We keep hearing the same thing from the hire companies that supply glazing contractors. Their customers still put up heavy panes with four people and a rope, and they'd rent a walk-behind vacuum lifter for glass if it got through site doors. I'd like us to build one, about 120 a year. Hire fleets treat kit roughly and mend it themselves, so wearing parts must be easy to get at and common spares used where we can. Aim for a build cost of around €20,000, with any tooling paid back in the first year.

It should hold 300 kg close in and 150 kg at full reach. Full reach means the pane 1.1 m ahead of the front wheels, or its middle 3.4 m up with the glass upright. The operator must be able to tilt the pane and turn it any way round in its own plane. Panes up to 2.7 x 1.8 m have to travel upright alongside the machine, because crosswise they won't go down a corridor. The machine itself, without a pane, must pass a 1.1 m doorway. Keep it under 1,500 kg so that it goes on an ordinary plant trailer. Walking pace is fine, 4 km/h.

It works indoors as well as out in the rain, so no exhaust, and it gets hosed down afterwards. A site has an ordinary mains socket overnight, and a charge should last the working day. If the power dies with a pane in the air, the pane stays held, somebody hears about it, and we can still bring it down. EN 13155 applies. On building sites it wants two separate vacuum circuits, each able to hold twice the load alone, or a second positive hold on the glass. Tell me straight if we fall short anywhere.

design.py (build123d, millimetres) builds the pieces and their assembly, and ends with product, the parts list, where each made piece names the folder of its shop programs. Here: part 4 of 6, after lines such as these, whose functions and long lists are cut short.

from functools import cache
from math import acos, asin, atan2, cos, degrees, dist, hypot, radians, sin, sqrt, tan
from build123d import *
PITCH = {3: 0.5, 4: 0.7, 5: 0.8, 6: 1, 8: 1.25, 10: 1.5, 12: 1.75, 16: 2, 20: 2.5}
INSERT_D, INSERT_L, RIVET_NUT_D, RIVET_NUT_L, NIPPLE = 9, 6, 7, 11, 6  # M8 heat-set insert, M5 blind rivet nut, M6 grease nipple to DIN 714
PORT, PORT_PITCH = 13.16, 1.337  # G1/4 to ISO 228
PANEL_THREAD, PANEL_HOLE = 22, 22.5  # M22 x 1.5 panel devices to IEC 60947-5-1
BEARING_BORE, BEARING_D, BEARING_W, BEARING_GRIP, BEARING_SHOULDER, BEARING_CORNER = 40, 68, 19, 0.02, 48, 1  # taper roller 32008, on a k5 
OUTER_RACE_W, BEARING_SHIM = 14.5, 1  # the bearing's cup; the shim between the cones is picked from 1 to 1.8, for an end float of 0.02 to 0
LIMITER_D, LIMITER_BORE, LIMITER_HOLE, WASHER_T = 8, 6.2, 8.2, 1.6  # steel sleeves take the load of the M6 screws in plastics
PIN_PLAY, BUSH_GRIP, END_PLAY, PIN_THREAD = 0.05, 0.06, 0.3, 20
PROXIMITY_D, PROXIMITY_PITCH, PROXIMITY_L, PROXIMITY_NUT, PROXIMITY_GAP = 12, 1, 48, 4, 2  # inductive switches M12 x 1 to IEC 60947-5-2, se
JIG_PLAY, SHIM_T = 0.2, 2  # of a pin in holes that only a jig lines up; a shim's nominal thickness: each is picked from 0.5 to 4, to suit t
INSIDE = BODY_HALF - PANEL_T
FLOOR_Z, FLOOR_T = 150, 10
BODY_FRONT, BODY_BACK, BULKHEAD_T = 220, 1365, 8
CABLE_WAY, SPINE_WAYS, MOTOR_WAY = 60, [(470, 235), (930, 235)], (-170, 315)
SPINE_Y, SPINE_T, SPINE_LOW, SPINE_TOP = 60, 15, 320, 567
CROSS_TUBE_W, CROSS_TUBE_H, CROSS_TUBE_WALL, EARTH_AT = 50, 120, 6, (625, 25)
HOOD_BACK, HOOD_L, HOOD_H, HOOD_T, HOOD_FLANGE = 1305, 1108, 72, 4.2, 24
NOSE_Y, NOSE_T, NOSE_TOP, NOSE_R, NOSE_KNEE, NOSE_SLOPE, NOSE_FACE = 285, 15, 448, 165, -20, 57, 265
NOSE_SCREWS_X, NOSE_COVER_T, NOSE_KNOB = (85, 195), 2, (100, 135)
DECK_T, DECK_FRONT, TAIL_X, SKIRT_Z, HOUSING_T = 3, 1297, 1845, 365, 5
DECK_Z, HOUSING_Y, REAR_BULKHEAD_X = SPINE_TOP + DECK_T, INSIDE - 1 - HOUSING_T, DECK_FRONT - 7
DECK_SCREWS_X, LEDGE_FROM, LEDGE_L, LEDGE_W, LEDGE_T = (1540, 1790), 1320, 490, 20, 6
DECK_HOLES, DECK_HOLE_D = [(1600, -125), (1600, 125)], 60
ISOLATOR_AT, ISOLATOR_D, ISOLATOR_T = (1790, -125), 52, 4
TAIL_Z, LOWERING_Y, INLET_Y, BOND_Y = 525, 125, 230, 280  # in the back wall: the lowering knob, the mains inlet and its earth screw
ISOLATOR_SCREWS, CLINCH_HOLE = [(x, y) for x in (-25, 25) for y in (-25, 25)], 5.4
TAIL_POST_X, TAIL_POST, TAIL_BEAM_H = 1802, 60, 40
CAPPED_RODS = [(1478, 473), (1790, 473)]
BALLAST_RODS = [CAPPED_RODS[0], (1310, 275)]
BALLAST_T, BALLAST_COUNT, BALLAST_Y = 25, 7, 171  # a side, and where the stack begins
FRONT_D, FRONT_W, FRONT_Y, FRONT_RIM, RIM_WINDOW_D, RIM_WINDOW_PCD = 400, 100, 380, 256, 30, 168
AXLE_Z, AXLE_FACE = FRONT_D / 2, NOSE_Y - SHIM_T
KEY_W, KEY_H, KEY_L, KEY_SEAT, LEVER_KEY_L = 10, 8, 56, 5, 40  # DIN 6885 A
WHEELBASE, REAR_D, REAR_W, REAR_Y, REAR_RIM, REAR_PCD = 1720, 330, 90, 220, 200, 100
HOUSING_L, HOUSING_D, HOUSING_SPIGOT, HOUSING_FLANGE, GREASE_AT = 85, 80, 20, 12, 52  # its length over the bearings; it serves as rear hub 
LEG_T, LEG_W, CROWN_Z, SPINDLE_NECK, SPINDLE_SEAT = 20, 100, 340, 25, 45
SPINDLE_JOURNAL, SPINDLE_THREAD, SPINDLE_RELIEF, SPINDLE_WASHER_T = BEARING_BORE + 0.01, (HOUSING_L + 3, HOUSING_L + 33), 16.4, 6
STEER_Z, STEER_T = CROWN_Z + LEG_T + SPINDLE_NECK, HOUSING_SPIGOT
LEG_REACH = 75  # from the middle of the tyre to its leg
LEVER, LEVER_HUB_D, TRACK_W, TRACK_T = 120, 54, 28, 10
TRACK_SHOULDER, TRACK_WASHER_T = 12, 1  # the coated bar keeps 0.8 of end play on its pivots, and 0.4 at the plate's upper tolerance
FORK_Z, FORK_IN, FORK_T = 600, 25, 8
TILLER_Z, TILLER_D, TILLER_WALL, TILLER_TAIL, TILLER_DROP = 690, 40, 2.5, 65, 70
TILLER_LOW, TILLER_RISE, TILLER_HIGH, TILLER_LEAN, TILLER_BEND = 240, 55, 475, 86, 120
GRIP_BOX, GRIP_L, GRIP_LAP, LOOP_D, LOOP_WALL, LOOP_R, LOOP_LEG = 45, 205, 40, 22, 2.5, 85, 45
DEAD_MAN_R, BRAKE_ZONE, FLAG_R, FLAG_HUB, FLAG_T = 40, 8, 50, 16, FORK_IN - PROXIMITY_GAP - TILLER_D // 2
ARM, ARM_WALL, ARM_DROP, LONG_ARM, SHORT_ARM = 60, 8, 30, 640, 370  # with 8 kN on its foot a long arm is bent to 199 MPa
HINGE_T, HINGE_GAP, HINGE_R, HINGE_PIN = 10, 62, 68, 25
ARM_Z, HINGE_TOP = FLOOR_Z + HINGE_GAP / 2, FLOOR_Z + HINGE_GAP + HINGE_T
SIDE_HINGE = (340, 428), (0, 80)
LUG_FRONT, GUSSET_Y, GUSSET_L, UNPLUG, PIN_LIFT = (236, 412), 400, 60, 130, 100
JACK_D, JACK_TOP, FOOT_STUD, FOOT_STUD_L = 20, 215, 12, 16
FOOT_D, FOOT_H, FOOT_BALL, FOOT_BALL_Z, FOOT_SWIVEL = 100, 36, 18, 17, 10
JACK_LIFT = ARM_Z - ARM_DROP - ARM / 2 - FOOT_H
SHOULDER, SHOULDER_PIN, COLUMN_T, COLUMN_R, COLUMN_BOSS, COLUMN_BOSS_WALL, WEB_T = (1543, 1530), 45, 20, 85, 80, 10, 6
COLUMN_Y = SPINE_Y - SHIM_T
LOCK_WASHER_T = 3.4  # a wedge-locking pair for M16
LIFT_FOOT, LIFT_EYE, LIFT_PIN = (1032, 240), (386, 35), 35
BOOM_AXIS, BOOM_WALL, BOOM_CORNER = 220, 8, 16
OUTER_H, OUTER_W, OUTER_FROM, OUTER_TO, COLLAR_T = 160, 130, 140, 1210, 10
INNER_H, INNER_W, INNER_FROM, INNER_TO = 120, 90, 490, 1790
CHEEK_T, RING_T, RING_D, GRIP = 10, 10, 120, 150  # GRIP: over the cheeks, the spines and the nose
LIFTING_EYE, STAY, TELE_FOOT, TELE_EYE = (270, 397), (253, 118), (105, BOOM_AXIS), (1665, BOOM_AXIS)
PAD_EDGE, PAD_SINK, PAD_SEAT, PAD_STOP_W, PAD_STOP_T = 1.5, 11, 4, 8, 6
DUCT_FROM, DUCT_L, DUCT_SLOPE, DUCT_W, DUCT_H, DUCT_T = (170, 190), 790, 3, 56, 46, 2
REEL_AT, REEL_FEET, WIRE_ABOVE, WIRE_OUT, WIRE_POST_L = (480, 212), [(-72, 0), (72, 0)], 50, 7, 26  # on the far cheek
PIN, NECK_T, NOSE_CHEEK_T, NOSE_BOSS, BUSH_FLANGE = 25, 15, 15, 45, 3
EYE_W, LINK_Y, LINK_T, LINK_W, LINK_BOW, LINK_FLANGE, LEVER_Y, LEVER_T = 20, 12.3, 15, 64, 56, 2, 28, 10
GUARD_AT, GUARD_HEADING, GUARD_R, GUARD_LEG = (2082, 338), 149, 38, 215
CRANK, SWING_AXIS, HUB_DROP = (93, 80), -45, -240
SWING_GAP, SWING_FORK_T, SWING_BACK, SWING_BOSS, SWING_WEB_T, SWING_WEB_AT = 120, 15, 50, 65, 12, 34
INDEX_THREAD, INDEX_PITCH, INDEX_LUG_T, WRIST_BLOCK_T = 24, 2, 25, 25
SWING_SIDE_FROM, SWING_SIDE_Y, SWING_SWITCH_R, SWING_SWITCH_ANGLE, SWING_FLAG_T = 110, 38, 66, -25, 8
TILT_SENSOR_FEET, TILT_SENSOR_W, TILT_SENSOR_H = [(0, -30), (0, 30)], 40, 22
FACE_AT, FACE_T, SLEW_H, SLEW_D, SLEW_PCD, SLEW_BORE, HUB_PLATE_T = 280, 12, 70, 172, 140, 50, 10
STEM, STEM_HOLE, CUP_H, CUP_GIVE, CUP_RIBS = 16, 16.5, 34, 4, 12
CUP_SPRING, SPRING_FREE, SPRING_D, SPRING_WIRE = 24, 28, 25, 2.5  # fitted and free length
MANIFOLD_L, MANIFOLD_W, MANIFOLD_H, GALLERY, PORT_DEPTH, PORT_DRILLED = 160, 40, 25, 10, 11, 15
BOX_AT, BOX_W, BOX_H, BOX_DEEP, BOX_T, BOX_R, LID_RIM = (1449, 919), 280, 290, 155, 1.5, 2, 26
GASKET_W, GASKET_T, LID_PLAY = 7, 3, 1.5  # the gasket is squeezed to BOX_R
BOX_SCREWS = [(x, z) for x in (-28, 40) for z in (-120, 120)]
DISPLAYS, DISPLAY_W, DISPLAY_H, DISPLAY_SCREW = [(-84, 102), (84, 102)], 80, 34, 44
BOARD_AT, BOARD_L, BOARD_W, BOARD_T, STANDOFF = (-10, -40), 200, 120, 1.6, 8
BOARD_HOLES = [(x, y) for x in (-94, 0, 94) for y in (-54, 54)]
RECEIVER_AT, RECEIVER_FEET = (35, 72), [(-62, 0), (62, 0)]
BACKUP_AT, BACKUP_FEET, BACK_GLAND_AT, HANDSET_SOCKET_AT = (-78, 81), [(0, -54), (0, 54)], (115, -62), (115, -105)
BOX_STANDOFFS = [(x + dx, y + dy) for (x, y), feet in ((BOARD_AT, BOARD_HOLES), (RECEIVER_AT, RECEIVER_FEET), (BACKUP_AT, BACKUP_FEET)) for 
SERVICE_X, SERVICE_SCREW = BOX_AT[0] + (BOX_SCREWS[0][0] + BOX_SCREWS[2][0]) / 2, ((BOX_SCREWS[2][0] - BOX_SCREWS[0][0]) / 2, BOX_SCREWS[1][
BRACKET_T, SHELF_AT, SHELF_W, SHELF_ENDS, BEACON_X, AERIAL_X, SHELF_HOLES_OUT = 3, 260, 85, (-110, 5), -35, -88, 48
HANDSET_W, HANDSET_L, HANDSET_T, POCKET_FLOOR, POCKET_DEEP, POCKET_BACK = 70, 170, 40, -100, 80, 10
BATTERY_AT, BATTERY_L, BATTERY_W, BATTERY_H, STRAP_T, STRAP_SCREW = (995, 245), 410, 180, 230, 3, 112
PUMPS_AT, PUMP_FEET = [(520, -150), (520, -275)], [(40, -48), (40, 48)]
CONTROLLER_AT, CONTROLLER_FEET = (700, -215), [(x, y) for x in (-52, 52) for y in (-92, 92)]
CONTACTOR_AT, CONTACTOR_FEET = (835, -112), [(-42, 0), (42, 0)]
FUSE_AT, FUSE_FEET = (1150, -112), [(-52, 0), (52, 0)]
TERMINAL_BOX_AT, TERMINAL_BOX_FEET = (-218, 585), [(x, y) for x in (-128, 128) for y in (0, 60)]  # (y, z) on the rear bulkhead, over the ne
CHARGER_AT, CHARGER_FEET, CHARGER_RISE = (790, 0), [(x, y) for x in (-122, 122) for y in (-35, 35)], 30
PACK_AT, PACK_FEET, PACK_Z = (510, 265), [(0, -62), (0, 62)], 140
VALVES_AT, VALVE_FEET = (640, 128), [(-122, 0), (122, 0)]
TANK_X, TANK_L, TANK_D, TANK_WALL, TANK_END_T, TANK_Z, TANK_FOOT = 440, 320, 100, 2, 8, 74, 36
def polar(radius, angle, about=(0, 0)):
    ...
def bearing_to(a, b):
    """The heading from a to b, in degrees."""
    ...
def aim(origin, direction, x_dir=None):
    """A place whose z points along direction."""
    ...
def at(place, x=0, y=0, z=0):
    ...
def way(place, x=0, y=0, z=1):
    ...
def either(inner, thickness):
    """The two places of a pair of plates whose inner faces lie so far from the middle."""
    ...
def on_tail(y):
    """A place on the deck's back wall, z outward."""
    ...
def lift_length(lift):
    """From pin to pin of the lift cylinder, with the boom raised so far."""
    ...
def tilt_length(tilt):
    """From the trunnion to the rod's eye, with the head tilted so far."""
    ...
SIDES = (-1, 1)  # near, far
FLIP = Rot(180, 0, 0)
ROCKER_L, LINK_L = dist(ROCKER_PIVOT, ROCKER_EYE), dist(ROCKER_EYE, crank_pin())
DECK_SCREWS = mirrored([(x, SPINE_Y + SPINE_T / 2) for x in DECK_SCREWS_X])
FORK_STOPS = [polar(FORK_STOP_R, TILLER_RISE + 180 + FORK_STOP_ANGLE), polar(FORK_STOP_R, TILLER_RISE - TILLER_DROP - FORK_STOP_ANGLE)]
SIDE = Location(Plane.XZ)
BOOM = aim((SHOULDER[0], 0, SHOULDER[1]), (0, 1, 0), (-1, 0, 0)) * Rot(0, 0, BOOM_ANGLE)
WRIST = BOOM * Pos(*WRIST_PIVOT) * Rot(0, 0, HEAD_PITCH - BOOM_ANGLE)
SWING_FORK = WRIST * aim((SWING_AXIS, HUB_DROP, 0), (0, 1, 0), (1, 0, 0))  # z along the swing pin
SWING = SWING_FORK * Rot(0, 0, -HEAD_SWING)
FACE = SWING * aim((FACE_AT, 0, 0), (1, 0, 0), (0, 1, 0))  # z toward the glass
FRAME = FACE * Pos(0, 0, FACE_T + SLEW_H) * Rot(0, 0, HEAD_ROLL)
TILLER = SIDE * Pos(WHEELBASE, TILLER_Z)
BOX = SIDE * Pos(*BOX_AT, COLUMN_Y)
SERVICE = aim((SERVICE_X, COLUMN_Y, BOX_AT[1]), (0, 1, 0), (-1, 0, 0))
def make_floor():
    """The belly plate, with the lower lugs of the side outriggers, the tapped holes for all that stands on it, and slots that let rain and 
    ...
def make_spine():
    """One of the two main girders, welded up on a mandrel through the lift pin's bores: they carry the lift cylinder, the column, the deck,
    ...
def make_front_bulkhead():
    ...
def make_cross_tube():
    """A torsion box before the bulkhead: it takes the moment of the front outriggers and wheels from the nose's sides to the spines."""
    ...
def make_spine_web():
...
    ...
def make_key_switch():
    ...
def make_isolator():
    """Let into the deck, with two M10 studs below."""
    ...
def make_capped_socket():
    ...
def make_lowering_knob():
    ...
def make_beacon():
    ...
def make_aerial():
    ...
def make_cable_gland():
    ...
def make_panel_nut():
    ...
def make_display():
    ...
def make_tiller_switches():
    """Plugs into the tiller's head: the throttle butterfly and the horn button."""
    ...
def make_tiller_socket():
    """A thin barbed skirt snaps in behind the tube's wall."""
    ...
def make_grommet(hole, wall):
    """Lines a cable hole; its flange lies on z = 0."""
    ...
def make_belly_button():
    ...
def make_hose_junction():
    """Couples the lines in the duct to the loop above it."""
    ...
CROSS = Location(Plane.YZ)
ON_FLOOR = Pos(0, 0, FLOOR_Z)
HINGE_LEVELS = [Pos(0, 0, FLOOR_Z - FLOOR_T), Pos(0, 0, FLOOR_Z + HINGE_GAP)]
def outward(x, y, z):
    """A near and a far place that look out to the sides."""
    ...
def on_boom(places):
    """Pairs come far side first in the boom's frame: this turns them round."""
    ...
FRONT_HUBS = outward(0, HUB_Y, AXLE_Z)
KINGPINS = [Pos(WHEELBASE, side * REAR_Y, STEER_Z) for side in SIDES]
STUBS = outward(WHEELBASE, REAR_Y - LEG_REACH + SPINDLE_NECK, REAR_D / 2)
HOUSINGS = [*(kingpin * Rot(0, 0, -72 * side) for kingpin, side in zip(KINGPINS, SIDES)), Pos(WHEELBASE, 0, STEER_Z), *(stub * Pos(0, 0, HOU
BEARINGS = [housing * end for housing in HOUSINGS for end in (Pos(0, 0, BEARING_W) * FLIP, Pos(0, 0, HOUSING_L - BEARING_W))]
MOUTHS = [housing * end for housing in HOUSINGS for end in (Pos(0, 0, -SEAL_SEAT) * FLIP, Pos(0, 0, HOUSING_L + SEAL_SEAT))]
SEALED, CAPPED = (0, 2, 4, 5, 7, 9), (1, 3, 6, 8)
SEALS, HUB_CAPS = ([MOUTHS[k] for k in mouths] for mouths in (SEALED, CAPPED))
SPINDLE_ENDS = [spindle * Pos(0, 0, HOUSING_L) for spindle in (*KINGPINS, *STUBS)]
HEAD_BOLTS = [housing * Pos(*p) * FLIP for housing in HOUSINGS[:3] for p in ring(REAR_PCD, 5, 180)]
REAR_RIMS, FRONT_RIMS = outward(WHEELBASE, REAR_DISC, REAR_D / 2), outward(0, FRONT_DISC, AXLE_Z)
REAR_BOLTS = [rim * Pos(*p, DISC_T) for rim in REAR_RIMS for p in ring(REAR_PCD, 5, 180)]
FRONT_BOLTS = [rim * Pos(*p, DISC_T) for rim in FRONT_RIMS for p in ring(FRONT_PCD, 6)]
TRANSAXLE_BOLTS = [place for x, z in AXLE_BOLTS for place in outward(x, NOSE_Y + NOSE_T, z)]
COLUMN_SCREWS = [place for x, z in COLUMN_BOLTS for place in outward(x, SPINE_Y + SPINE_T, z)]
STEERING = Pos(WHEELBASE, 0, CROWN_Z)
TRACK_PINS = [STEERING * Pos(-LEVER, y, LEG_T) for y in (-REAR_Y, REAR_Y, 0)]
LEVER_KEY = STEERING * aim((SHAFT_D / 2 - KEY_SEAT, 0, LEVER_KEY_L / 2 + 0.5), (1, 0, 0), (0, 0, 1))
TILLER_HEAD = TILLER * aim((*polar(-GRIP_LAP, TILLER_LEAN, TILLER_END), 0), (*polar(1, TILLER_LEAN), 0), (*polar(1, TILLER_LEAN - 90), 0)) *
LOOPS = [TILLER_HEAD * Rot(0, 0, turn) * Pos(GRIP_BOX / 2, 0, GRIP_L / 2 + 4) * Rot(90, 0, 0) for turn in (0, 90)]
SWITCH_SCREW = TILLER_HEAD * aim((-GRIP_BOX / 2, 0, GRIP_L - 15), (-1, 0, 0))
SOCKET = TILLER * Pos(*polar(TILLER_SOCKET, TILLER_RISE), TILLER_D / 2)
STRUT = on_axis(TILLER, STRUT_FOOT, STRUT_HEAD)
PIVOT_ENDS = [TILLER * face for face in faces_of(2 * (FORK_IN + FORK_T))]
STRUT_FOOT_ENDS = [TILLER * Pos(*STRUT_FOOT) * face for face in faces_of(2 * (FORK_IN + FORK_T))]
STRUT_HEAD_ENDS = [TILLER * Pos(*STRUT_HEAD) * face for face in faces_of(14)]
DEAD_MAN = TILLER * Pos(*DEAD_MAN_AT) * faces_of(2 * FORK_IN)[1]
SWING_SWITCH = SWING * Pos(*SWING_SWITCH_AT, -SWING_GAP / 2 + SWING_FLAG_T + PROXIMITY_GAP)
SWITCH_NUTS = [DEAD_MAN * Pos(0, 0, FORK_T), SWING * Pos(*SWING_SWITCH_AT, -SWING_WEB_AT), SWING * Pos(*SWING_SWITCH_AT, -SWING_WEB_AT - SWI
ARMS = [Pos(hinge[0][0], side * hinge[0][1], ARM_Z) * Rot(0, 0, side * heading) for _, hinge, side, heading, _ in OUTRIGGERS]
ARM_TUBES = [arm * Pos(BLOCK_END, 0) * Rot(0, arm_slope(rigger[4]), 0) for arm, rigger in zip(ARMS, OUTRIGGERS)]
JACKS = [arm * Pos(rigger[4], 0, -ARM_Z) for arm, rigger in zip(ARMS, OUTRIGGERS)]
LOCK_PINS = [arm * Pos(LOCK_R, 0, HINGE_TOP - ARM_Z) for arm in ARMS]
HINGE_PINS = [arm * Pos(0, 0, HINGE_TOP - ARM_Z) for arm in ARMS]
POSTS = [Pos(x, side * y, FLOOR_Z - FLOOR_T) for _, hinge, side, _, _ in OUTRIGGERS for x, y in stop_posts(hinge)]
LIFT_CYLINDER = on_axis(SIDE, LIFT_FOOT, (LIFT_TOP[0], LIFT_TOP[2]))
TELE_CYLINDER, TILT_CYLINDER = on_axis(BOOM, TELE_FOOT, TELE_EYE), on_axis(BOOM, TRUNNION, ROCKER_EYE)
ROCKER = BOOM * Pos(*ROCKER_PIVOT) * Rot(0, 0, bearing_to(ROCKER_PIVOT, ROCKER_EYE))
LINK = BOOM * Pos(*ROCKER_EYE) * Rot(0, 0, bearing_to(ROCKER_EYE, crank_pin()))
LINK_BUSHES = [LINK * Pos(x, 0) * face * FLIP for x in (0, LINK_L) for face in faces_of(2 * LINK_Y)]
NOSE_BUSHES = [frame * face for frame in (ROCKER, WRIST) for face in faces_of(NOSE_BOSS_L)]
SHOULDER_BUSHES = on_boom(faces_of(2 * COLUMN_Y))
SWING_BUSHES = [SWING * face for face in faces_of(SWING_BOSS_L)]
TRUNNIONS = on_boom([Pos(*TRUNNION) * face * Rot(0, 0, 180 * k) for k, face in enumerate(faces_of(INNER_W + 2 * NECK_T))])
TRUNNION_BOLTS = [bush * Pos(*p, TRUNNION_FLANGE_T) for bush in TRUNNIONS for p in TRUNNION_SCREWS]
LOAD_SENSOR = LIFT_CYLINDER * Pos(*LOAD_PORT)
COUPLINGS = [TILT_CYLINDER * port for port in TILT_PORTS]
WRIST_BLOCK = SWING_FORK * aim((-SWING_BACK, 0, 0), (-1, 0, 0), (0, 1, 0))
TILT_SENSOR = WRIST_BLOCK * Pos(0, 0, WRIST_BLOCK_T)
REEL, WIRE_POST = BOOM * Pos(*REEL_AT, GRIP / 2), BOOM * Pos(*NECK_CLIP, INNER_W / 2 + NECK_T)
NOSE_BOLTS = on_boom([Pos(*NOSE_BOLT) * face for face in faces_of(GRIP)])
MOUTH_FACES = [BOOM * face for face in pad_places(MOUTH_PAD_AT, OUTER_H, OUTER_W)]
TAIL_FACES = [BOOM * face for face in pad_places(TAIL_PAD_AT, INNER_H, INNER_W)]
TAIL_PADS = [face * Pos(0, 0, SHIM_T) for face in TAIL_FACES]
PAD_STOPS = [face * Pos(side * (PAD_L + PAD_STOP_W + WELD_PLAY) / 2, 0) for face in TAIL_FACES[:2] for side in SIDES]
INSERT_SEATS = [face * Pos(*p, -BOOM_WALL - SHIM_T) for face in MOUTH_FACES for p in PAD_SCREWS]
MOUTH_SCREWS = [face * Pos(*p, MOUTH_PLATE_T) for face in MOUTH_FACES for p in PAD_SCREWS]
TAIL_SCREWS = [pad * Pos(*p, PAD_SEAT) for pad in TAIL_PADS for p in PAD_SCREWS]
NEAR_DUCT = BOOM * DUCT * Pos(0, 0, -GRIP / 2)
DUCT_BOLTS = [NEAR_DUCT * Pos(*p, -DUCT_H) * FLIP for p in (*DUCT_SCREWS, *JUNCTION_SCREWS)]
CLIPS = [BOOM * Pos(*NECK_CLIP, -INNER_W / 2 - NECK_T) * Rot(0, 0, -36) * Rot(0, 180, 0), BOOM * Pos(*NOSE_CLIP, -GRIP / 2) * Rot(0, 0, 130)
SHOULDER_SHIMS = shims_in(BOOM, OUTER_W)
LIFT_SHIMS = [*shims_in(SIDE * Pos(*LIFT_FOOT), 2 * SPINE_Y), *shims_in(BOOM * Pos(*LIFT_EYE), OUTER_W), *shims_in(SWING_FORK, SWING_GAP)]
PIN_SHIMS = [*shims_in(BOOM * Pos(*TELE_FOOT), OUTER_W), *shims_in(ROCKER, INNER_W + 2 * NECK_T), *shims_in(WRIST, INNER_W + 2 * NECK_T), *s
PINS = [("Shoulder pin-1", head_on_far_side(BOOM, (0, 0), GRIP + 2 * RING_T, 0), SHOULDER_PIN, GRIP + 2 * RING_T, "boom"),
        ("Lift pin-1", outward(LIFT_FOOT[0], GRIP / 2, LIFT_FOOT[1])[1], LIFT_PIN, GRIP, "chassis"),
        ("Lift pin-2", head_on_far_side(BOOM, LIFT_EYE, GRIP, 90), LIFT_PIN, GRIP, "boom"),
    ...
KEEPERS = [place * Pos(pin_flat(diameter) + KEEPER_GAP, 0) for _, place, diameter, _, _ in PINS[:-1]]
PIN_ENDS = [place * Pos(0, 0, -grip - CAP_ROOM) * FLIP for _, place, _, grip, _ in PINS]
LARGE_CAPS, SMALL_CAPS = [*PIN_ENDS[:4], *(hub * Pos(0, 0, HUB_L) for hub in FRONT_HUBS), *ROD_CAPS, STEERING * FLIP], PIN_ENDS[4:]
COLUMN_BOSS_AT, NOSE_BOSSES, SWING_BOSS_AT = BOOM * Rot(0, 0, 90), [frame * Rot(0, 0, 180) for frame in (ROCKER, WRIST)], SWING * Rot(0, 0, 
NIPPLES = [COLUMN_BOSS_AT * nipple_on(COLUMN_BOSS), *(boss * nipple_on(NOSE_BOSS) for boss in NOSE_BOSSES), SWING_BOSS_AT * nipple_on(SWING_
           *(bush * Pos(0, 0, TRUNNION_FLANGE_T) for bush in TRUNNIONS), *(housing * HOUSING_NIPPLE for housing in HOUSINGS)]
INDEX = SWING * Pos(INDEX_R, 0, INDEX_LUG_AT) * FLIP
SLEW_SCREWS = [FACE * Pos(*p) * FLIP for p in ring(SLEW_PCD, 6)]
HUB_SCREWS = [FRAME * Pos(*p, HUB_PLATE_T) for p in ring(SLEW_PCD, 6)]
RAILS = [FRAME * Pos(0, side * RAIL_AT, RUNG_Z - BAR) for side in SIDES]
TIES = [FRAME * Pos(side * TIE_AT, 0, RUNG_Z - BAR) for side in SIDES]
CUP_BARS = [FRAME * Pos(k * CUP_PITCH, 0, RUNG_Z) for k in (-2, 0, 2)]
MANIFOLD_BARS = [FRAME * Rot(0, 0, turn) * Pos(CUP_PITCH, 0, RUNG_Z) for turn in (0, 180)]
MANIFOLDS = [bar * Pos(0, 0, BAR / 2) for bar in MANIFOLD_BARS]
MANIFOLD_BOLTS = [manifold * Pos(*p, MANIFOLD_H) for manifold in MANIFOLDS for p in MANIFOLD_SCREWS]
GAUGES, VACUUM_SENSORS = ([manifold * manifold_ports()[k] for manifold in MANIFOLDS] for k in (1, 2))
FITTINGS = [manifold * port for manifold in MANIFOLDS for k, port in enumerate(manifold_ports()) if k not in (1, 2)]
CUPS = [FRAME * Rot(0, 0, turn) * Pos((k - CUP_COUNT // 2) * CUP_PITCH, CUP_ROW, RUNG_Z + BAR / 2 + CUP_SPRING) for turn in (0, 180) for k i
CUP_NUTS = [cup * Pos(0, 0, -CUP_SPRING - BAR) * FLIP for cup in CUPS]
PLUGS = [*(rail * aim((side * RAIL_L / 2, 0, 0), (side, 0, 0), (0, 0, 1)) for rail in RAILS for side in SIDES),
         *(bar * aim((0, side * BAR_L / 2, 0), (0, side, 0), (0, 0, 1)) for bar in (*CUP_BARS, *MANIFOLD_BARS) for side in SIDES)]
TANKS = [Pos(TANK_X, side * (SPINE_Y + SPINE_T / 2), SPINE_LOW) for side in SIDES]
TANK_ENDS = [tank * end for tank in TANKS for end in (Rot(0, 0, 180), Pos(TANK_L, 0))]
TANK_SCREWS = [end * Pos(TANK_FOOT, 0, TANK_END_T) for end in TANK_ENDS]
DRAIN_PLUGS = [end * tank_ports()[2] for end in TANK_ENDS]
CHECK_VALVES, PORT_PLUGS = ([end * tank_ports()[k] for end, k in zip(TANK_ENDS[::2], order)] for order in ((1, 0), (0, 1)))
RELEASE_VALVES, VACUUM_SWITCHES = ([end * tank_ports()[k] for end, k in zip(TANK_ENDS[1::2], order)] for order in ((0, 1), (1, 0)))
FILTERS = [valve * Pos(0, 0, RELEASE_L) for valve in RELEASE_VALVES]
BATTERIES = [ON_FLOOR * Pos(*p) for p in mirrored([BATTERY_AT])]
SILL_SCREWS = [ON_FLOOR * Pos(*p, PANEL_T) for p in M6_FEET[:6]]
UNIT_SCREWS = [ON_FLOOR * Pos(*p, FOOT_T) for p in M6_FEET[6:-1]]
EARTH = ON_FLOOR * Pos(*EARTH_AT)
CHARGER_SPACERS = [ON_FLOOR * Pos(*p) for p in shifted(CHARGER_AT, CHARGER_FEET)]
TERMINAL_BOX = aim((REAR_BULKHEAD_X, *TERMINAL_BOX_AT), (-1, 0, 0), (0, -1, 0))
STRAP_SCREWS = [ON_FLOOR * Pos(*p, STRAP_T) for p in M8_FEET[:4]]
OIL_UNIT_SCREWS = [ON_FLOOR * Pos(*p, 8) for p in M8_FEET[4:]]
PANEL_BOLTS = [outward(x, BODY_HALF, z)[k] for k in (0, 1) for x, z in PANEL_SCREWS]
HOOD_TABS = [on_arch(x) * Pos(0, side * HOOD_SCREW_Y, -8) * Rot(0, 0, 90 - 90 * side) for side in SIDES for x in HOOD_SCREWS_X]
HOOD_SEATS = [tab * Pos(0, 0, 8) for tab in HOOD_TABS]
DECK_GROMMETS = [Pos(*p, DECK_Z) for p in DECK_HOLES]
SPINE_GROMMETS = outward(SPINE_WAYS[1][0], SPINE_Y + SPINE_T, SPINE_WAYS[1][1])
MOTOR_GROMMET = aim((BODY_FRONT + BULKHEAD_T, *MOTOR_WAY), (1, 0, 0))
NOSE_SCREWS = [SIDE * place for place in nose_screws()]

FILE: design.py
CROSS_RODS = [*CAPPED_RODS, BALLAST_RODS[1]]
SPACERS = [outward(x, SPINE_Y + SPINE_T, z)[k] for k in (0, 1) for x, z in BALLAST_RODS]
BALLAST = [SIDE * either(BALLAST_Y + n * BALLAST_T, BALLAST_T)[k] for k in (0, 1) for n in range(BALLAST_COUNT)]
ROD_COLLARS = [outward(x, BALLAST_Y + BALLAST_COUNT * BALLAST_T, z)[k] for k in (0, 1) for x, z in BALLAST_RODS]
NOSE_KNOB_AT = SIDE * nose_knob()

BOX_DEVICES = [BOX * place for place in box_devices()]
ISOLATOR, CHARGING_INLET, LOWERING_KNOB, BOND = Pos(*ISOLATOR_AT, DECK_Z), on_tail(INLET_Y), on_tail(LOWERING_Y), on_tail(BOND_Y)
BOND_TAG = BOND * Pos(0, 0, -DECK_T) * FLIP
BEACON, AERIAL, HANDSET = SERVICE * on_shelf(BEACON_X), SERVICE * on_shelf(AERIAL_X), SERVICE * Pos(0, POCKET_FLOOR, POCKET_BACK + 0.5)
ISOLATOR_BOLTS = [ISOLATOR * Pos(*p, ISOLATOR_T) for p in ISOLATOR_SCREWS]
PANEL_NUTS = [place * Pos(0, 0, -wall) * FLIP for places, wall in ((BOX_DEVICES, BOX_T), ((CHARGING_INLET, LOWERING_KNOB), DECK_T), ((BEACON, AERIAL), BRACKET_T)) for place in places]
BOX_BOLTS = [*(BOX * Pos(*p, BOX_T) for p in BOX_SCREWS),
             *(SERVICE * Pos(side * SERVICE_SCREW[0], up * SERVICE_SCREW[1], under) for up, under in ((1, BRACKET_T), (-1, FOOT_T)) for side in SIDES)]
STANDOFFS = [BOX * Pos(*p) for p in BOX_STANDOFFS]
BOARD, RECEIVER, BACKUP = (BOX * Pos(*p, STANDOFF) for p in (BOARD_AT, RECEIVER_AT, BACKUP_AT))
BOARD_SCREWS = [place * Pos(0, 0, STANDOFF + (BOARD_T if k < len(BOARD_HOLES) else 2)) for k, place in enumerate(STANDOFFS)]
CLINCH_NUTS = [*(BOX * place * Pos(0, 0, -BOX_T) * FLIP for place in lid_screws()), *(ISOLATOR * Pos(*p, -DECK_T) * FLIP for p in ISOLATOR_SCREWS)]
LID_SCREWS = [BOX * place * Pos(0, 0, BOX_T + LID_PLAY / 2) for place in lid_screws()]
DISPLAY_PLACES = [BOX * LID * Pos(*p) for p in DISPLAYS]
DISPLAY_SCREWS = [place * Pos(side * DISPLAY_SCREW, 0, BOX_T) for place in DISPLAY_PLACES for side in SIDES]


def spread(piece, places, then=Pos()):
    """A copy of the piece at each place."""
    return [place * then * piece for place in places]


# ================================================================ helpers for the product's description
UP, DOWN, FRONT, BACK, NEAR, FAR = (0, 0, 1), (0, 0, -1), (-1, 0, 0), (1, 0, 0), (0, -1, 0), (0, 1, 0)
ORANGE, BLACK, GREY, YELLOW, ZINC = "#f58a14 paint", "#26282a paint", "#3c4046 paint", "#f5bc1c paint", "zinc steel"
S355, S235, DC01, CRMO, C45, BRONZE = "structural steel S355", "mild steel S235", "steel DC01", "alloy steel 42CrMo4", "steel C45", "phosphor bronze"


def named(piece, first, last=None):
    return [f"{piece}-{k}" for k in range(first, (last or first) + 1)]


def made(material, finish, *names):
    return {name: {"folder": name.lower().replace(" ", "_"), "material": material, "finish": finish} for name in names}


def bought(name, finish, material, grams, *threads):
    return {"bought": name, "finish": finish, "material": material, "grams": grams, **({"threads": list(threads)} if threads else {})}


def thread(size, start, end, male=False, pitch=None):
    return {"male": male, "d": size, "pitch": pitch or PITCH[size], "from": start, "to": end}


def welds(hub, *others):
    return [[hub, other, "weld"] for other in others]


def put(copies, direction=None, travel=100):
    return {"put": [copies] if isinstance(copies, str) else copies, **({"from": direction, "travel": travel} if direction else {})}


def fit(piece, places, travel, first=1):
    """A step for each copy, which comes down its own z."""
    return [put(f"{piece}-{k}", way(place), travel) for k, place in enumerate(places, first)]


def group(name, *steps):
    return {"group": name, "steps": list(steps)}


def cap_of(k):
    """The cap and the screw of the pin that stands at k in PINS."""
    size, number = ("Large", k + 1) if k < 4 else ("Small", k - 3)
    return [f"{size} cap-{number}", f"{size} cap screw-{number}"]


def pinned(name):
    """The steps that set a pin and close it."""
    k = [pin[0] for pin in PINS].index(name)
    return [put(name, way(PINS[k][1]), PINS[k][3] + 10), *(put(copy, way(PIN_ENDS[k]), 35) for copy in cap_of(k))]


def pins_of(body):
    return [copy for k, pin in enumerate(PINS) if pin[4] == body for copy in (pin[0], *cap_of(k), *named("Keeper", k + 1) * (k < len(KEEPERS)))]


def keeper(number):
    return put(f"Keeper-{number}", way(KEEPERS[number - 1]), 20)


def nipple(number):
    return put(f"Grease nipple-{number}", way(NIPPLES[number - 1]), 10)


def with_bearings(k):
    """The steps that fill housing k, and seal it."""
    first, second = 2 * k - 1, 2 * k
    return [put(f"Bearing housing-{k}"), put([f"Bearing inner-{first}", f"Bearing outer-{first}"], way(BEARINGS[first - 1]), 40),
            put(f"Bearing spacer-{k}", way(BEARINGS[second - 1]), 90), put(f"Bearing shim-{k}", way(BEARINGS[second - 1]), 40),
            put([f"Bearing inner-{second}", f"Bearing outer-{second}"], way(BEARINGS[second - 1]), 40), nipple(k + 6),
            *(put(f"Shaft seal-{n}", way(MOUTHS[mouth]), 20) for n, mouth in enumerate(SEALED, 1) if mouth // 2 == k - 1)]


def moved(copy, *moves):
    """A step by several straight moves (direction, length), from the copy's place outward."""
    return {"put": [copy], "path": [tuple(Vector(direction).normalized() * length) for direction, length in moves]}


def laid(body, radius, *corners, frame=Pos()):
    """A stretch of cable or hose on one body: straight from corner to corner, each rounded with radius, or as widely as its legs allow."""
    points = [Vector(at(frame, *corner)) for corner in corners]
    legs = [b - a for a, b in zip(points, points[1:])]
    room = [leg.length / (1 if k in (0, len(legs) - 1) else 2) for k, leg in enumerate(legs)]
    marks = [(points[0], legs[0])]
    for k, (before, after) in enumerate(zip(legs, legs[1:])):
        setback = min(radius * tan(radians(before.get_angle(after) / 2)), room[k], room[k + 1])
        marks += [(points[k + 1] - before.normalized() * setback, before), (points[k + 1] + after.normalized() * setback, after)]
    marks.append((points[-1], legs[-1]))
    return [[body, tuple(point), tuple(leg.normalized())] for k, (point, leg) in enumerate(marks) if k == 0 or (point - marks[k - 1][0]).length > 0.5]


def beside(corners, across, out):
    """The corners of a line that keeps its place in a bundle: so far across in y, and so far to the left as seen from the near side."""
    headings = [bearing_to(a[::2], b[::2]) for a, b in zip(corners, corners[1:])]
    moved_over = []
    for corner, before, after in zip(corners, (headings[0], *headings), (*headings, headings[-1])):
        turn = (after - before + 180) % 360 - 180
        x, z = polar(out / cos(radians(turn / 2)), before + turn / 2 + 90, corner[::2])
        moved_over.append((x, corner[1] + across, z))
    return moved_over


def wound(stretch, radius, pitch, start):
    """A strand wound round a stretch, by quarter turns, from a turn past its start to a turn before its end."""
    bodies, points, ways = zip(*stretch)
    core, marks = Edge.make_spline([Vector(p) for p in points], [Vector(w) for w in ways]), []
    for k in range(4, int(4 * core.length / pitch) - 3):
        share, angle = k * pitch / 4 / core.length, start + 90 * k
        place = aim(core @ share, core % share, (core % share).cross(Vector(0, 1, 0)))
        marks.append([bodies[0], at(place, *polar(radius, angle)), tuple(Vector(way(place, *polar(radians(360) * radius, angle + 90), pitch)).normalized())])
    return marks


def cable(diameter, finish, *stretches):
    """Between two stretches it hangs free."""
    return {"d": diameter, "finish": finish, "through": [point for stretch in stretches for point in stretch]}


def hinge(name, on, moves, point, axis, limits=None, **more):
    return {"name": name, "type": "hinge", "on": on, "moves": moves, "at": point, "axis": axis, **({"range": limits} if limits else {}), **more}


def slide(name, on, moves, place, limits, **more):
    return {"name": name, "type": "slide", "on": on, "moves": moves, "at": at(place), "axis": way(place), "range": limits, **more}


if __name__ == "__main__":
    assembly = Compound(children=[
        Pos(0, 0, FLOOR_Z - FLOOR_T) * make_floor(),  # Floor-1
        *spread(make_spine(), [SIDE * p for p in either(SPINE_Y, SPINE_T)]),  # Spine
        Pos(BODY_FRONT, 0) * CROSS * make_front_bulkhead(),  # Front bulkhead-1
        Pos(BODY_FRONT - CROSS_TUBE_W / 2, 0, FLOOR_Z + CROSS_TUBE_H / 2) * make_cross_tube(),  # Cross tube-1
        Pos(SIDE_HINGE[0][0] - HINGE_T / 2, 0, FLOOR_Z) * CROSS * make_spine_web(),  # Spine web-1
        Pos(REAR_BULKHEAD_X, 0) * CROSS * make_rear_bulkhead(),  # Rear bulkhead-1
        *spread(make_nose_side(), [SIDE * p for p in either(NOSE_Y, NOSE_T)]),  # Nose side
        *spread(make_front_hinge_plate(), HINGE_LEVELS),  # Front hinge plate
        *spread(make_side_hinge_plate(), [Pos(0, 0, HINGE_TOP) * FLIP, HINGE_LEVELS[1]]),  # Side hinge plate
        *spread(make_rear_hinge_plate(), HINGE_LEVELS),  # Rear hinge plate
        Pos(-115, -NOSE_Y, FLOOR_Z) * CROSS * make_front_web(),  # Front web-1
        *spread(make_side_web(), [Pos(SIDE_HINGE[0][0] - HINGE_T / 2, y, FLOOR_Z) * CROSS for y in (2 - INSIDE, SPINE_Y + SPINE_T)]),  # Side web
        *spread(make_side_gusset(), [SIDE * Pos(LUG_FRONT[0] - 8, FLOOR_Z) * p for p in either(GUSSET_Y, HINGE_T)]),  # Side gusset
        *spread(make_stop_post(), POSTS),  # Stop post
        Pos(WHEELBASE, 0, STEER_Z) * make_steering_plate(),  # Steering plate-1
        Pos(TAIL_POST_X, 0, FLOOR_Z - FLOOR_T) * make_tail_post(),  # Tail post-1
        Pos(TAIL_POST_X, 0, STEER_Z) * make_tail_beam(),  # Tail beam-1
        *spread(make_panel_post(), [SIDE * p for p in either(INSIDE - WEB_T, WEB_T)]),  # Panel post
        *spread(make_battery_stop(), [b * Pos(side * (BATTERY_L / 2 + 5.5), 70, 10) * Rot(90, 0, 0) for b in BATTERIES for side in SIDES]),  # Battery stop
        *spread(make_keeper(), KEEPERS),  # Keeper

        SIDE * Pos(0, 0, INSIDE) * make_near_panel(),  # Near panel-1
        SIDE * Pos(0, 0, -INSIDE) * make_far_panel(),  # Far panel-1
        *spread(make_hood_tab(), HOOD_TABS),  # Hood tab
        Pos() * make_hood(),  # Hood-1
        SIDE * make_nose_cover(),  # Nose cover-1
        *spread(make_housing_side(), [SIDE * p for p in either(HOUSING_Y, HOUSING_T)]),  # Housing side
        *spread(make_deck_ledge(), [Pos(LEDGE_FROM, side * (HOUSING_Y - LEDGE_W / 2), SPINE_TOP) for side in SIDES]),  # Deck ledge
        Pos() * make_deck(),  # Deck-1
        *spread(make_button_screw(6, 12), [Pos(*p, DECK_Z) for p in DECK_SCREWS]),  # Deck screw
        *spread(make_cross_rod(), [SIDE * Pos(*p) for p in CROSS_RODS]),  # Cross rod
        *spread(make_ballast_spacer(), SPACERS),  # Ballast spacer
        *spread(make_ballast_plate(), BALLAST),  # Ballast plate
        *spread(make_rod_collar(), ROD_COLLARS),  # Rod collar
        *spread(make_button_screw(6, 12), SILL_SCREWS),  # Sill screw
        *spread(make_button_screw(6, 10), PANEL_BOLTS),  # Panel screw
        *spread(make_ring(LIMITER_D, LIMITER_BORE, HOOD_T), HOOD_SEATS),  # Hood sleeve
        *spread(make_ring(12, 6.4, WASHER_T), HOOD_SEATS, Pos(0, 0, HOOD_T)),  # Hood washer
        *spread(make_button_screw(6, 12), HOOD_SEATS, Pos(0, 0, HOOD_T + WASHER_T)),  # Hood screw
        *spread(make_grommet(DECK_HOLE_D, DECK_T), DECK_GROMMETS),  # Deck grommet
        *spread(make_grommet(CABLE_WAY, SPINE_T), SPINE_GROMMETS),  # Spine grommet
        MOTOR_GROMMET * make_grommet(CABLE_WAY, BULKHEAD_T),  # Bulkhead grommet-1
        *spread(make_cap_screw(5, 12), NOSE_SCREWS),  # Nose screw
        NOSE_KNOB_AT * make_nose_knob(),  # Nose knob-1
        NOSE_KNOB_AT * Pos(0, 0, -NOSE_COVER_T) * FLIP * make_nut(6, 5.2),  # Knob nut-1

        Pos() * make_transaxle(),  # Transaxle-1
        *spread(make_half_shaft(), FRONT_HUBS),  # Half shaft
        *spread(make_axle_shim(), [SIDE * p for p in either(AXLE_FACE, SHIM_T)]),  # Axle shim
        *spread(make_bolt(12, 35), TRANSAXLE_BOLTS),  # Transaxle bolt
        *spread(make_key(), FRONT_HUBS, KEY_PLACE),  # Key
        *spread(make_front_hub(), FRONT_HUBS),  # Front hub
        *spread(make_front_rim(), FRONT_RIMS),  # Front rim
        *spread(make_front_tyre(), outward(0, FRONT_Y, AXLE_Z)),  # Front tyre
        *spread(make_bolt(12, 20), FRONT_BOLTS),  # Front wheel bolt
        *spread(make_bearing_housing(), HOUSINGS),  # Bearing housing
        *spread(make_bearing_inner(), BEARINGS),  # Bearing inner
        *spread(make_bearing_outer(), BEARINGS),  # Bearing outer
        *spread(make_bearing_spacer(), HOUSINGS, Pos(0, 0, (HOUSING_L - BEARING_SHIM) / 2)),  # Bearing spacer
        *spread(make_ring(BEARING_BORE + 10, BEARING_BORE + 0.1, BEARING_SHIM), HOUSINGS, Pos(0, 0, HOUSING_L - BEARING_W - BEARING_SHIM)),  # Bearing shim
        *spread(make_shaft_seal(), SEALS),  # Shaft seal
        *spread(make_hub_cap(), HUB_CAPS),  # Hub cap
        *spread(make_cap_screw(10, 30), HEAD_BOLTS),  # Steering head bolt
        *spread(make_spindle(), [*KINGPINS, *STUBS]),  # Spindle
        *spread(make_ring(50, 21, SPINDLE_WASHER_T), SPINDLE_ENDS),  # Spindle washer
        *spread(make_lock_nut(20), SPINDLE_ENDS, Pos(0, 0, SPINDLE_WASHER_T)),  # Spindle nut
        *spread(make_wheel_leg(), [SIDE * Pos(WHEELBASE, REAR_D / 2) * p for p in either(REAR_Y - LEG_REACH - LEG_T, LEG_T)]),  # Wheel leg
        *spread(make_leg_crown(), [STEERING * Pos(0, -REAR_Y, LEG_T) * FLIP, STEERING * Pos(0, REAR_Y)]),  # Leg crown
        *spread(make_rear_rim(), REAR_RIMS),  # Rear rim
        *spread(make_rear_tyre(), outward(WHEELBASE, REAR_Y, REAR_D / 2)),  # Rear tyre
        *spread(make_cap_screw(10, 20), REAR_BOLTS),  # Rear wheel bolt
        STEERING * make_steering_lever(),  # Steering lever-1
        STEERING * make_lever_hub(),  # Lever hub-1
        LEVER_KEY * make_key(LEVER_KEY_L),  # Lever key-1
        *spread(make_ring(18, 12.1, TRACK_WASHER_T), TRACK_PINS),  # Track washer
        STEERING * Pos(-LEVER, 0, LEG_T + TRACK_WASHER_T + END_PLAY / 2) * make_track_bar(),  # Track bar-1
        *spread(make_shoulder_screw(), TRACK_PINS),  # Track screw
        STEERING * make_tiller_post(),  # Tiller post-1
        Pos(WHEELBASE, 0, FORK_Z - LEG_T) * make_fork_base(),  # Fork base-1
        *spread(make_fork_cheek(), [TILLER * p for p in either(FORK_IN, FORK_T)]),  # Fork cheek
        *spread(make_fork_stop(), [TILLER * Pos(*p) for p in FORK_STOPS]),  # Fork stop
        DEAD_MAN * make_proximity_switch(),  # Dead-man switch-1

        *spread(make_nut(PROXIMITY_D, PROXIMITY_NUT), SWITCH_NUTS),  # Switch nut
        TILLER * make_tiller_tube(),  # Tiller tube-1
        TILLER * make_tiller_sleeve(),  # Tiller sleeve-1
        TILLER * Rot(0, 0, TILLER_RISE + 180) * either(TILLER_D / 2, FLAG_T)[1] * make_tiller_flag(),  # Tiller flag-1
        TILLER * Rot(0, 0, TILLER_RISE) * Pos(0, 0, -WEB_T / 2) * make_strut_lug(),  # Strut lug-1
        TILLER_HEAD * make_tiller_head(),  # Tiller head-1
        *spread(make_tiller_loop(), LOOPS),  # Tiller loop
        TILLER_HEAD * Pos(0, 0, GRIP_L) * make_tiller_switches(),  # Tiller switches-1
        TILLER_HEAD * Pos(0, 0, GRIP_L) * make_belly_button(),  # Belly button-1
        SOCKET * make_tiller_socket(),  # Tiller socket-1
        SWITCH_SCREW * make_button_screw(5, 12),  # Switch screw-1
        PIVOT_ENDS[0] * make_cap_screw(12, 90),  # Tiller bolt-1
        PIVOT_ENDS[1] * make_lock_nut(12),  # Tiller nut-1
        STRUT * make_strut_barrel(),  # Strut barrel-1
        STRUT * Pos(0, 0, STRUT_ENDS[0]) * make_strut_rod(),  # Strut rod-1
        STRUT_FOOT_ENDS[0] * make_cap_screw(8, 80),  # Strut foot bolt-1
        STRUT_HEAD_ENDS[0] * make_cap_screw(8, 25),  # Strut head bolt-1
        *spread(make_lock_nut(8), [STRUT_FOOT_ENDS[1], STRUT_HEAD_ENDS[1]]),  # Strut nut

        *spread(make_hinge_block(), ARMS),  # Hinge block
        *spread(make_long_arm(), ARM_TUBES[:4]),  # Long arm
        *spread(make_short_arm(), ARM_TUBES[4:]),  # Short arm
        *spread(make_nut_block(), JACKS, Pos(0, 0, ARM_Z - ARM_DROP)),  # Nut block
        *spread(make_jack_screw(), JACKS),  # Jack screw
        *spread(make_jack_wing(), [Pos(at(jack)) for jack in JACKS], Pos(0, 4, JACK_TOP) * SIDE),  # Jack wing
        *spread(make_foot(), JACKS),  # Foot
        *spread(make_foot_ball(), JACKS),  # Foot ball
        *spread(make_lock_pin(), LOCK_PINS),  # Lock pin
        *spread(make_hinge_pin(), HINGE_PINS),  # Hinge pin

        *spread(make_column_side(), [SIDE * p for p in either(COLUMN_Y - COLUMN_T, COLUMN_T)]),  # Column side
        *spread(make_column_shim(), [SIDE * p for p in either(COLUMN_Y, SHIM_T)]),  # Column shim
        SIDE * make_column_front(),  # Column front-1
        SIDE * make_column_rear(),  # Column rear-1
        COLUMN_BOSS_AT * make_column_boss(),  # Column boss-1
        *spread(make_nipple(), NIPPLES),  # Grease nipple
        *spread(make_shoulder_bush(), SHOULDER_BUSHES),  # Shoulder bush
        *spread(make_ring(25.4, 17, LOCK_WASHER_T), COLUMN_SCREWS),  # Column washer
        *spread(make_bolt(16, 40), COLUMN_SCREWS, Pos(0, 0, LOCK_WASHER_T)),  # Column bolt
        LIFT_CYLINDER * make_lift_barrel(),  # Lift barrel-1
        LIFT_CYLINDER * Pos(0, 0, lift_length(0)) * make_lift_rod(),  # Lift rod-1
        LOAD_SENSOR * make_pressure_sensor(),  # Load sensor-1
        PINS[0][1] * make_shoulder_pin(),  # Shoulder pin-1
        *spread(make_lift_pin(), [pin[1] for pin in PINS[1:4]]),  # Lift pin
        *spread(make_boom_pin(), [pin[1] for pin in PINS[4:8]]),  # Boom pin
        *spread(make_link_pin(), [pin[1] for pin in PINS[8:10]]),  # Link pin
        PINS[10][1] * make_rod_pin(),  # Rod pin-1
        *spread(make_shim_ring(SHOULDER_PIN), SHOULDER_SHIMS),  # Shoulder shim
        *spread(make_shim_ring(LIFT_PIN), LIFT_SHIMS),  # Lift shim
        *spread(make_shim_ring(PIN), PIN_SHIMS),  # Pin shim
        *spread(make_large_cap(), LARGE_CAPS),  # Large cap
        *spread(make_countersunk_screw(10, 25), LARGE_CAPS, Pos(0, 0, 8)),  # Large cap screw
        *spread(make_small_cap(), SMALL_CAPS),  # Small cap
        *spread(make_countersunk_screw(8, 20), SMALL_CAPS, Pos(0, 0, 6)),  # Small cap screw

        BOOM * make_outer_tube(),  # Outer tube-1
        *spread(make_boom_cheek(), on_boom(either(OUTER_W / 2, CHEEK_T))),  # Boom cheek
        *spread(make_shoulder_ring(), on_boom(either(GRIP / 2, RING_T))),  # Shoulder ring
        *spread(make_lifting_ear(), on_boom(either(GRIP / 2, CHEEK_T))),  # Lifting ear
        BOOM * aim((OUTER_TO, BOOM_AXIS, 0), (1, 0, 0), (0, 0, -1)) * make_mouth_collar(),  # Mouth collar-1
        *spread(make_mouth_plate(), MOUTH_FACES),  # Mouth plate
        *spread(make_mouth_shim(), MOUTH_FACES, Pos(0, 0, -BOOM_WALL) * FLIP),  # Mouth shim
        *spread(make_mouth_pad(), MOUTH_FACES, Pos(0, 0, -BOOM_WALL - SHIM_T) * FLIP),  # Mouth pad
        *spread(make_insert(), INSERT_SEATS),  # Pad insert
        *spread(make_button_screw(8, 20), MOUTH_SCREWS),  # Mouth pad screw
        NEAR_DUCT * make_hose_duct(),  # Hose duct-1
        NEAR_DUCT * make_hose_junction(),  # Hose junction-1
        *spread(make_ring(10, 6.4, DUCT_H - DUCT_T), DUCT_BOLTS[:2], Pos(0, 0, -DUCT_H)),  # Duct spacer
        *spread(make_cap_screw(6, 55), DUCT_BOLTS),  # Duct screw
        REEL * make_boom_sensor(),  # Boom sensor-1
        *spread(make_cap_screw(6, 12), [sensor * Pos(*p, FOOT_T) for sensor, feet in ((REEL, REEL_FEET), (TILT_SENSOR, TILT_SENSOR_FEET)) for p in feet]),  # Sensor screw
        WIRE_POST * make_ring(13, 8.4, WIRE_POST_L),  # Wire post-1
        WIRE_POST * Pos(0, 0, WIRE_POST_L) * make_bolt(8, 40),  # Wire bolt-1
        TELE_CYLINDER * make_telescope_barrel(),  # Telescope barrel-1
        TELE_CYLINDER * Pos(0, 0, dist(TELE_FOOT, TELE_EYE)) * make_telescope_rod(),  # Telescope rod-1
        BOOM * make_inner_tube(),  # Inner tube-1
        *spread(make_pad_stop(), PAD_STOPS),  # Pad stop
        *spread(make_tail_shim(), TAIL_FACES),  # Tail shim
        *spread(make_tail_pad(), TAIL_PADS),  # Tail pad
        *spread(make_ring(LIMITER_D, LIMITER_BORE, PAD_SEAT), TAIL_SCREWS, Pos(0, 0, -PAD_SEAT)),  # Pad sleeve
        *spread(make_button_screw(6, 12), TAIL_SCREWS),  # Tail pad screw
        *spread(make_neck_plate(), on_boom(either(INNER_W / 2, NECK_T))),  # Neck plate
        BOOM * Pos(*NECK_FLOOR[0]) * Rot(0, 0, bearing_to(*NECK_FLOOR)) * Pos(1.5, 0) * Rot(-90, 0, 0) * make_neck_floor(),  # Neck floor-1
        BOOM * make_neck_roof(),  # Neck roof-1
        *spread(make_nose_cheek(), on_boom(either(INNER_W / 2 + NECK_T, NOSE_CHEEK_T))),  # Nose cheek
        *spread(make_bolt(12, 30), NOSE_BOLTS),  # Nose bolt
        *spread(make_hose_guard(), [BOOM * Pos(*GUARD_AT, side * (GRIP - NOSE_CHEEK_T) / 2) * Rot(0, 0, GUARD_HEADING) for side in SIDES]),  # Hose guard
        *spread(make_hose_clip(), CLIPS),  # Hose clip
        *spread(make_bolt(8, 16), CLIPS, Pos(0, 0, 2)),  # Clip bolt
        TILT_CYLINDER * make_tilt_barrel(),  # Tilt barrel-1
        TILT_CYLINDER * Pos(0, 0, tilt_length(0)) * make_tilt_rod(),  # Tilt rod-1
        *spread(make_oil_coupling(), COUPLINGS),  # Oil coupling
        *spread(make_trunnion_bush(), TRUNNIONS),  # Trunnion bush
        *spread(make_cap_screw(6, 16), TRUNNION_BOLTS),  # Trunnion screw
        *spread(make_rocker_plate(), [ROCKER * p for p in reversed(either(LEVER_Y, LEVER_T))]),  # Rocker plate
        *spread(make_nose_boss(), NOSE_BOSSES),  # Nose boss
        *spread(make_nose_bush(), NOSE_BUSHES),  # Nose bush
        *spread(make_tilt_link(), [LINK * p for p in reversed(either(LINK_Y, LINK_T))]),  # Tilt link
        LINK * Pos(LINK_L / 2, LINK_BOW) * make_link_tie(),  # Link tie-1
        *spread(make_link_bush(), LINK_BUSHES),  # Link bush
        WRIST * Pos(*CRANK) * make_link_spacer(),  # Link spacer-1

        *spread(make_wrist_plate(), [WRIST * p for p in reversed(either(LEVER_Y, LEVER_T))]),  # Wrist plate
        WRIST_BLOCK * make_wrist_block(),  # Wrist block-1
        TILT_SENSOR * make_tilt_sensor(),  # Tilt sensor-1
        SWING_FORK * either(SWING_GAP / 2, SWING_FORK_T)[0] * make_upper_fork(),  # Upper fork-1
        SWING_FORK * either(SWING_GAP / 2, SWING_FORK_T)[1] * make_index_plate(),  # Index plate-1
        SWING_FORK * Rot(0, 0, SWING_SWITCH_ANGLE) * Pos(SWING_SWITCH_R, 0, -SWING_GAP / 2) * make_swing_flag(),  # Swing flag-1
        SWING_BOSS_AT * make_swing_boss(),  # Swing boss-1
        *spread(make_swing_bush(), SWING_BUSHES),  # Swing bush
        *spread(make_swing_web(), [SWING * p for p in either(SWING_WEB_AT, SWING_WEB_T)]),  # Swing web
        *spread(make_swing_side(), [SWING * Pos(SWING_SIDE_FROM, 0) * SIDE * p for p in either(SWING_SIDE_Y, WEB_T)]),  # Swing side
        SWING_SWITCH * make_proximity_switch(),  # Swing switch-1
        FACE * make_face_plate(),  # Face plate-1
        SWING * Pos(INDEX_BLOCK_AT, 0, INDEX_LUG_AT + INDEX_LUG_T) * make_index_block(),  # Index block-1
        SWING * Pos(0, 0, INDEX_LUG_AT) * make_index_lug(),  # Index lug-1
        INDEX * make_index_body(),  # Index body-1
        INDEX * make_index_pin(),  # Index pin-1
        FACE * Pos(0, 0, FACE_T) * make_slew_housing(),  # Slew housing-1
        FRAME * Pos(0, 0, -SLEW_H) * make_slew_ring(),  # Slew ring-1
        *spread(make_cap_screw(12, 30), SLEW_SCREWS),  # Slew screw
        FRAME * make_hub_plate(),  # Hub plate-1
        *spread(make_cap_screw(12, 25), HUB_SCREWS),  # Hub screw
        *spread(make_frame_rail(), RAILS),  # Frame rail
        *spread(make_frame_tie(), TIES),  # Frame tie
        *spread(make_cup_bar(), CUP_BARS),  # Cup bar
        *spread(make_manifold_bar(), MANIFOLD_BARS),  # Manifold bar
        *spread(make_tube_plug(), PLUGS),  # Tube plug
        *spread(make_cup_plate(), CUPS),  # Cup plate
        *spread(make_cup_pad(), CUPS),  # Cup pad
        *spread(make_cup_spring(), CUPS, Pos(0, 0, -CUP_SPRING)),  # Cup spring
        *spread(make_lock_nut(STEM), CUP_NUTS),  # Cup nut
        *spread(make_manifold(), MANIFOLDS),  # Manifold
        *spread(make_ring(RIVET_NUT_D, 5, RIVET_NUT_L), MANIFOLD_BOLTS, Pos(0, 0, -MANIFOLD_H - RIVET_NUT_L)),  # Rivet nut
        *spread(make_cap_screw(5, 35), MANIFOLD_BOLTS),  # Manifold screw
        *spread(make_hose_fitting(), FITTINGS),  # Hose fitting
        *spread(make_vacuum_gauge(), GAUGES),  # Vacuum gauge
        *spread(make_pressure_sensor(), VACUUM_SENSORS),  # Vacuum sensor

        *spread(make_battery(), BATTERIES),  # Battery
        *spread(make_battery_strap(), BATTERIES),  # Battery strap
        *spread(make_cap_screw(8, 12), STRAP_SCREWS),  # Strap screw
        *spread(make_vacuum_pump(), [ON_FLOOR * Pos(*p) for p in PUMPS_AT]),  # Vacuum pump
        ON_FLOOR * Pos(*CONTROLLER_AT) * make_traction_controller(),  # Traction controller-1
        ON_FLOOR * Pos(*CONTACTOR_AT) * make_contactor(),  # Contactor-1
        ON_FLOOR * Pos(*FUSE_AT) * make_main_fuse(),  # Main fuse-1
        ON_FLOOR * Pos(*CHARGER_AT, CHARGER_RISE) * make_charger(),  # Charger-1
        *spread(make_ring(16, 6.4, CHARGER_RISE), CHARGER_SPACERS),  # Charger spacer
        *spread(make_cap_screw(6, 45), CHARGER_SPACERS, Pos(0, 0, CHARGER_RISE + FOOT_T)),  # Charger screw
        TERMINAL_BOX * make_terminal_box(),  # Terminal box-1
        *spread(make_cap_screw(6, 10), [TERMINAL_BOX * Pos(*p, FOOT_T) for p in TERMINAL_BOX_FEET]),  # Terminal box screw
        *spread(make_cap_screw(6, 12), UNIT_SCREWS),  # Unit screw
        *spread(make_earth_tag(), [EARTH, BOND_TAG]),  # Earth tag
        EARTH * Pos(0, 0, WASHER_T) * make_cap_screw(6, 12),  # Earth screw-1
        ON_FLOOR * Pos(*PACK_AT) * make_power_pack(),  # Power pack-1
        ON_FLOOR * Pos(*VALVES_AT) * make_valve_bank(),  # Valve bank-1
        *spread(make_cap_screw(8, 16), OIL_UNIT_SCREWS),  # Oil unit screw
        *spread(make_tank_shell(), TANKS, aim((0, 0, TANK_Z), BACK)),  # Tank shell
        *spread(make_tank_end(), TANK_ENDS),  # Tank end
        *spread(make_cap_screw(8, 20), TANK_SCREWS),  # Tank screw
        *spread(make_check_valve(), CHECK_VALVES),  # Check valve
        *spread(make_sealing_plug(), DRAIN_PLUGS),  # Drain plug
        *spread(make_sealing_plug(), PORT_PLUGS),  # Port plug
        *spread(make_vacuum_switch(), VACUUM_SWITCHES),  # Vacuum switch
        *spread(make_release_valve(), RELEASE_VALVES),  # Release valve
        *spread(make_vacuum_filter(), FILTERS),  # Vacuum filter

        BOX * make_control_box(),  # Control box-1
        *spread(make_button_screw(8, 20), BOX_BOLTS),  # Box screw
        *spread(make_ring(4.2, 3, STANDOFF), STANDOFFS),  # Standoff
        BOARD * make_control_board(),  # Control board-1
        RECEIVER * make_radio_receiver(),  # Radio receiver-1
        BACKUP * make_backup_battery(),  # Backup battery-1
        *spread(make_button_screw(3, 6), BOARD_SCREWS),  # Board screw
        BOX_DEVICES[0] * make_stop_button(),  # Stop button-1
        BOX_DEVICES[1] * make_key_switch(),  # Key switch-1
        *spread(make_cable_gland(), BOX_DEVICES[2:6]),  # Cable gland
        BOX_DEVICES[6] * make_capped_socket(),  # Handset socket-1
        SERVICE * make_handset_holder(),  # Handset holder-1
        HANDSET * make_handset(),  # Handset-1
        SERVICE * make_signal_bracket(),  # Signal bracket-1
        BEACON * make_beacon(),  # Beacon-1
        AERIAL * make_aerial(),  # Aerial-1
        ISOLATOR * make_isolator(),  # Isolator-1
        *spread(make_button_screw(4, 10), ISOLATOR_BOLTS),  # Isolator screw
        CHARGING_INLET * make_capped_socket(),  # Charging inlet-1
        LOWERING_KNOB * make_lowering_knob(),  # Lowering knob-1
        BOND * make_button_screw(6, 16),  # Earth stud-1
        BOND_TAG * Pos(0, 0, WASHER_T) * make_nut(6, 5.2),  # Earth nut-1
        *spread(make_panel_nut(), PANEL_NUTS),  # Panel nut

        *spread(make_clinch_nut(), CLINCH_NUTS),  # Clinch nut
        BOX * LID * make_box_lid(),  # Box lid-1
        BOX * LID * Pos(0, 0, BOX_T) * make_lid_gasket(),  # Lid gasket-1
        *spread(make_button_screw(4, 8), LID_SCREWS),  # Lid screw
        *spread(make_display(), DISPLAY_PLACES),  # Display
        *spread(make_button_screw(3, 6), DISPLAY_SCREWS),  # Display screw
    ])

    PORT_STUB = thread(PORT, (0, 0, 0), (0, 0, -8), True, PORT_PITCH)
    PANEL_NECK = thread(PANEL_THREAD, (0, 0, 0), (0, 0, -12), True, 1.5)
    TRANSAXLE = "brushless transaxle motor 24 V 1.2 kW, geared 32:1, with differential, spring-applied brake and Hall sensors"
    LIFT_RAM = "hydraulic cylinder 63/40, 645 stroke, 150 bar, with counterbalance valve, cable-pulled lowering valve and bushed eyes"
    TELE_RAM = "hydraulic cylinder 50/30, 650 stroke, 150 bar, with holding valve and bushed eyes"
    TILT_RAM = "hydraulic cylinder 70/30, 260 stroke, 150 bar, solid trunnions, with twin holding valve that relieves the piston's side at 110 bar"
    SLEW = "geared DC motor 24 V 120 W with self-locking worm slewing ring 62:1 and built-in end switches"
    STRUT_UNIT, PLUNGER = "traction gas spring 900 N, 66 stroke", "spring index plunger M24x2, hardened pin 16"
    BEARING, SWIVEL_FOOT = "taper roller bearing 32008, 40 x 68 x 19", f"steel swivel foot {FOOT_D}, stud M12, 40 kN, tilts {FOOT_SWIVEL} degrees"
    CUP, SWITCHES = "suction cup 210, ribbed silicone on aluminium, stem M16", "tiller switch head 24 V with throttle, direction switches, horn and belly button"
    PROXIMITY = bought("inductive switch M12x1, 10 to 30 V, flush, range 4", "nickel", "brass", 30, thread(PROXIMITY_D, (0, 0, 0), (0, 0, PROXIMITY_L - 8), True, PROXIMITY_PITCH))
    FRONT_WHEEL, REAR_WHEEL = "solid rubber wheel 400 x 100 on steel rim", "solid rubber wheel 330 x 90 on steel rim"
    ACROSS, ALONG, ABOVE = way(BOOM), way(BOOM, 1, 0, 0), way(BOOM, 0, 1, 0)
    ASTERN, BELOW = way(BOOM, -1, 0, 0), way(BOOM, 0, -1, 0)
    SIDE_NAMES, SIDE_WAYS = ("near", "far"), (NEAR, FAR)
    ARM_NAMES = [*named("Long arm", 1, 4), *named("Short arm", 1, 2)]
    JACK_TURNS = JACK_LIFT / PITCH[JACK_D] * 360
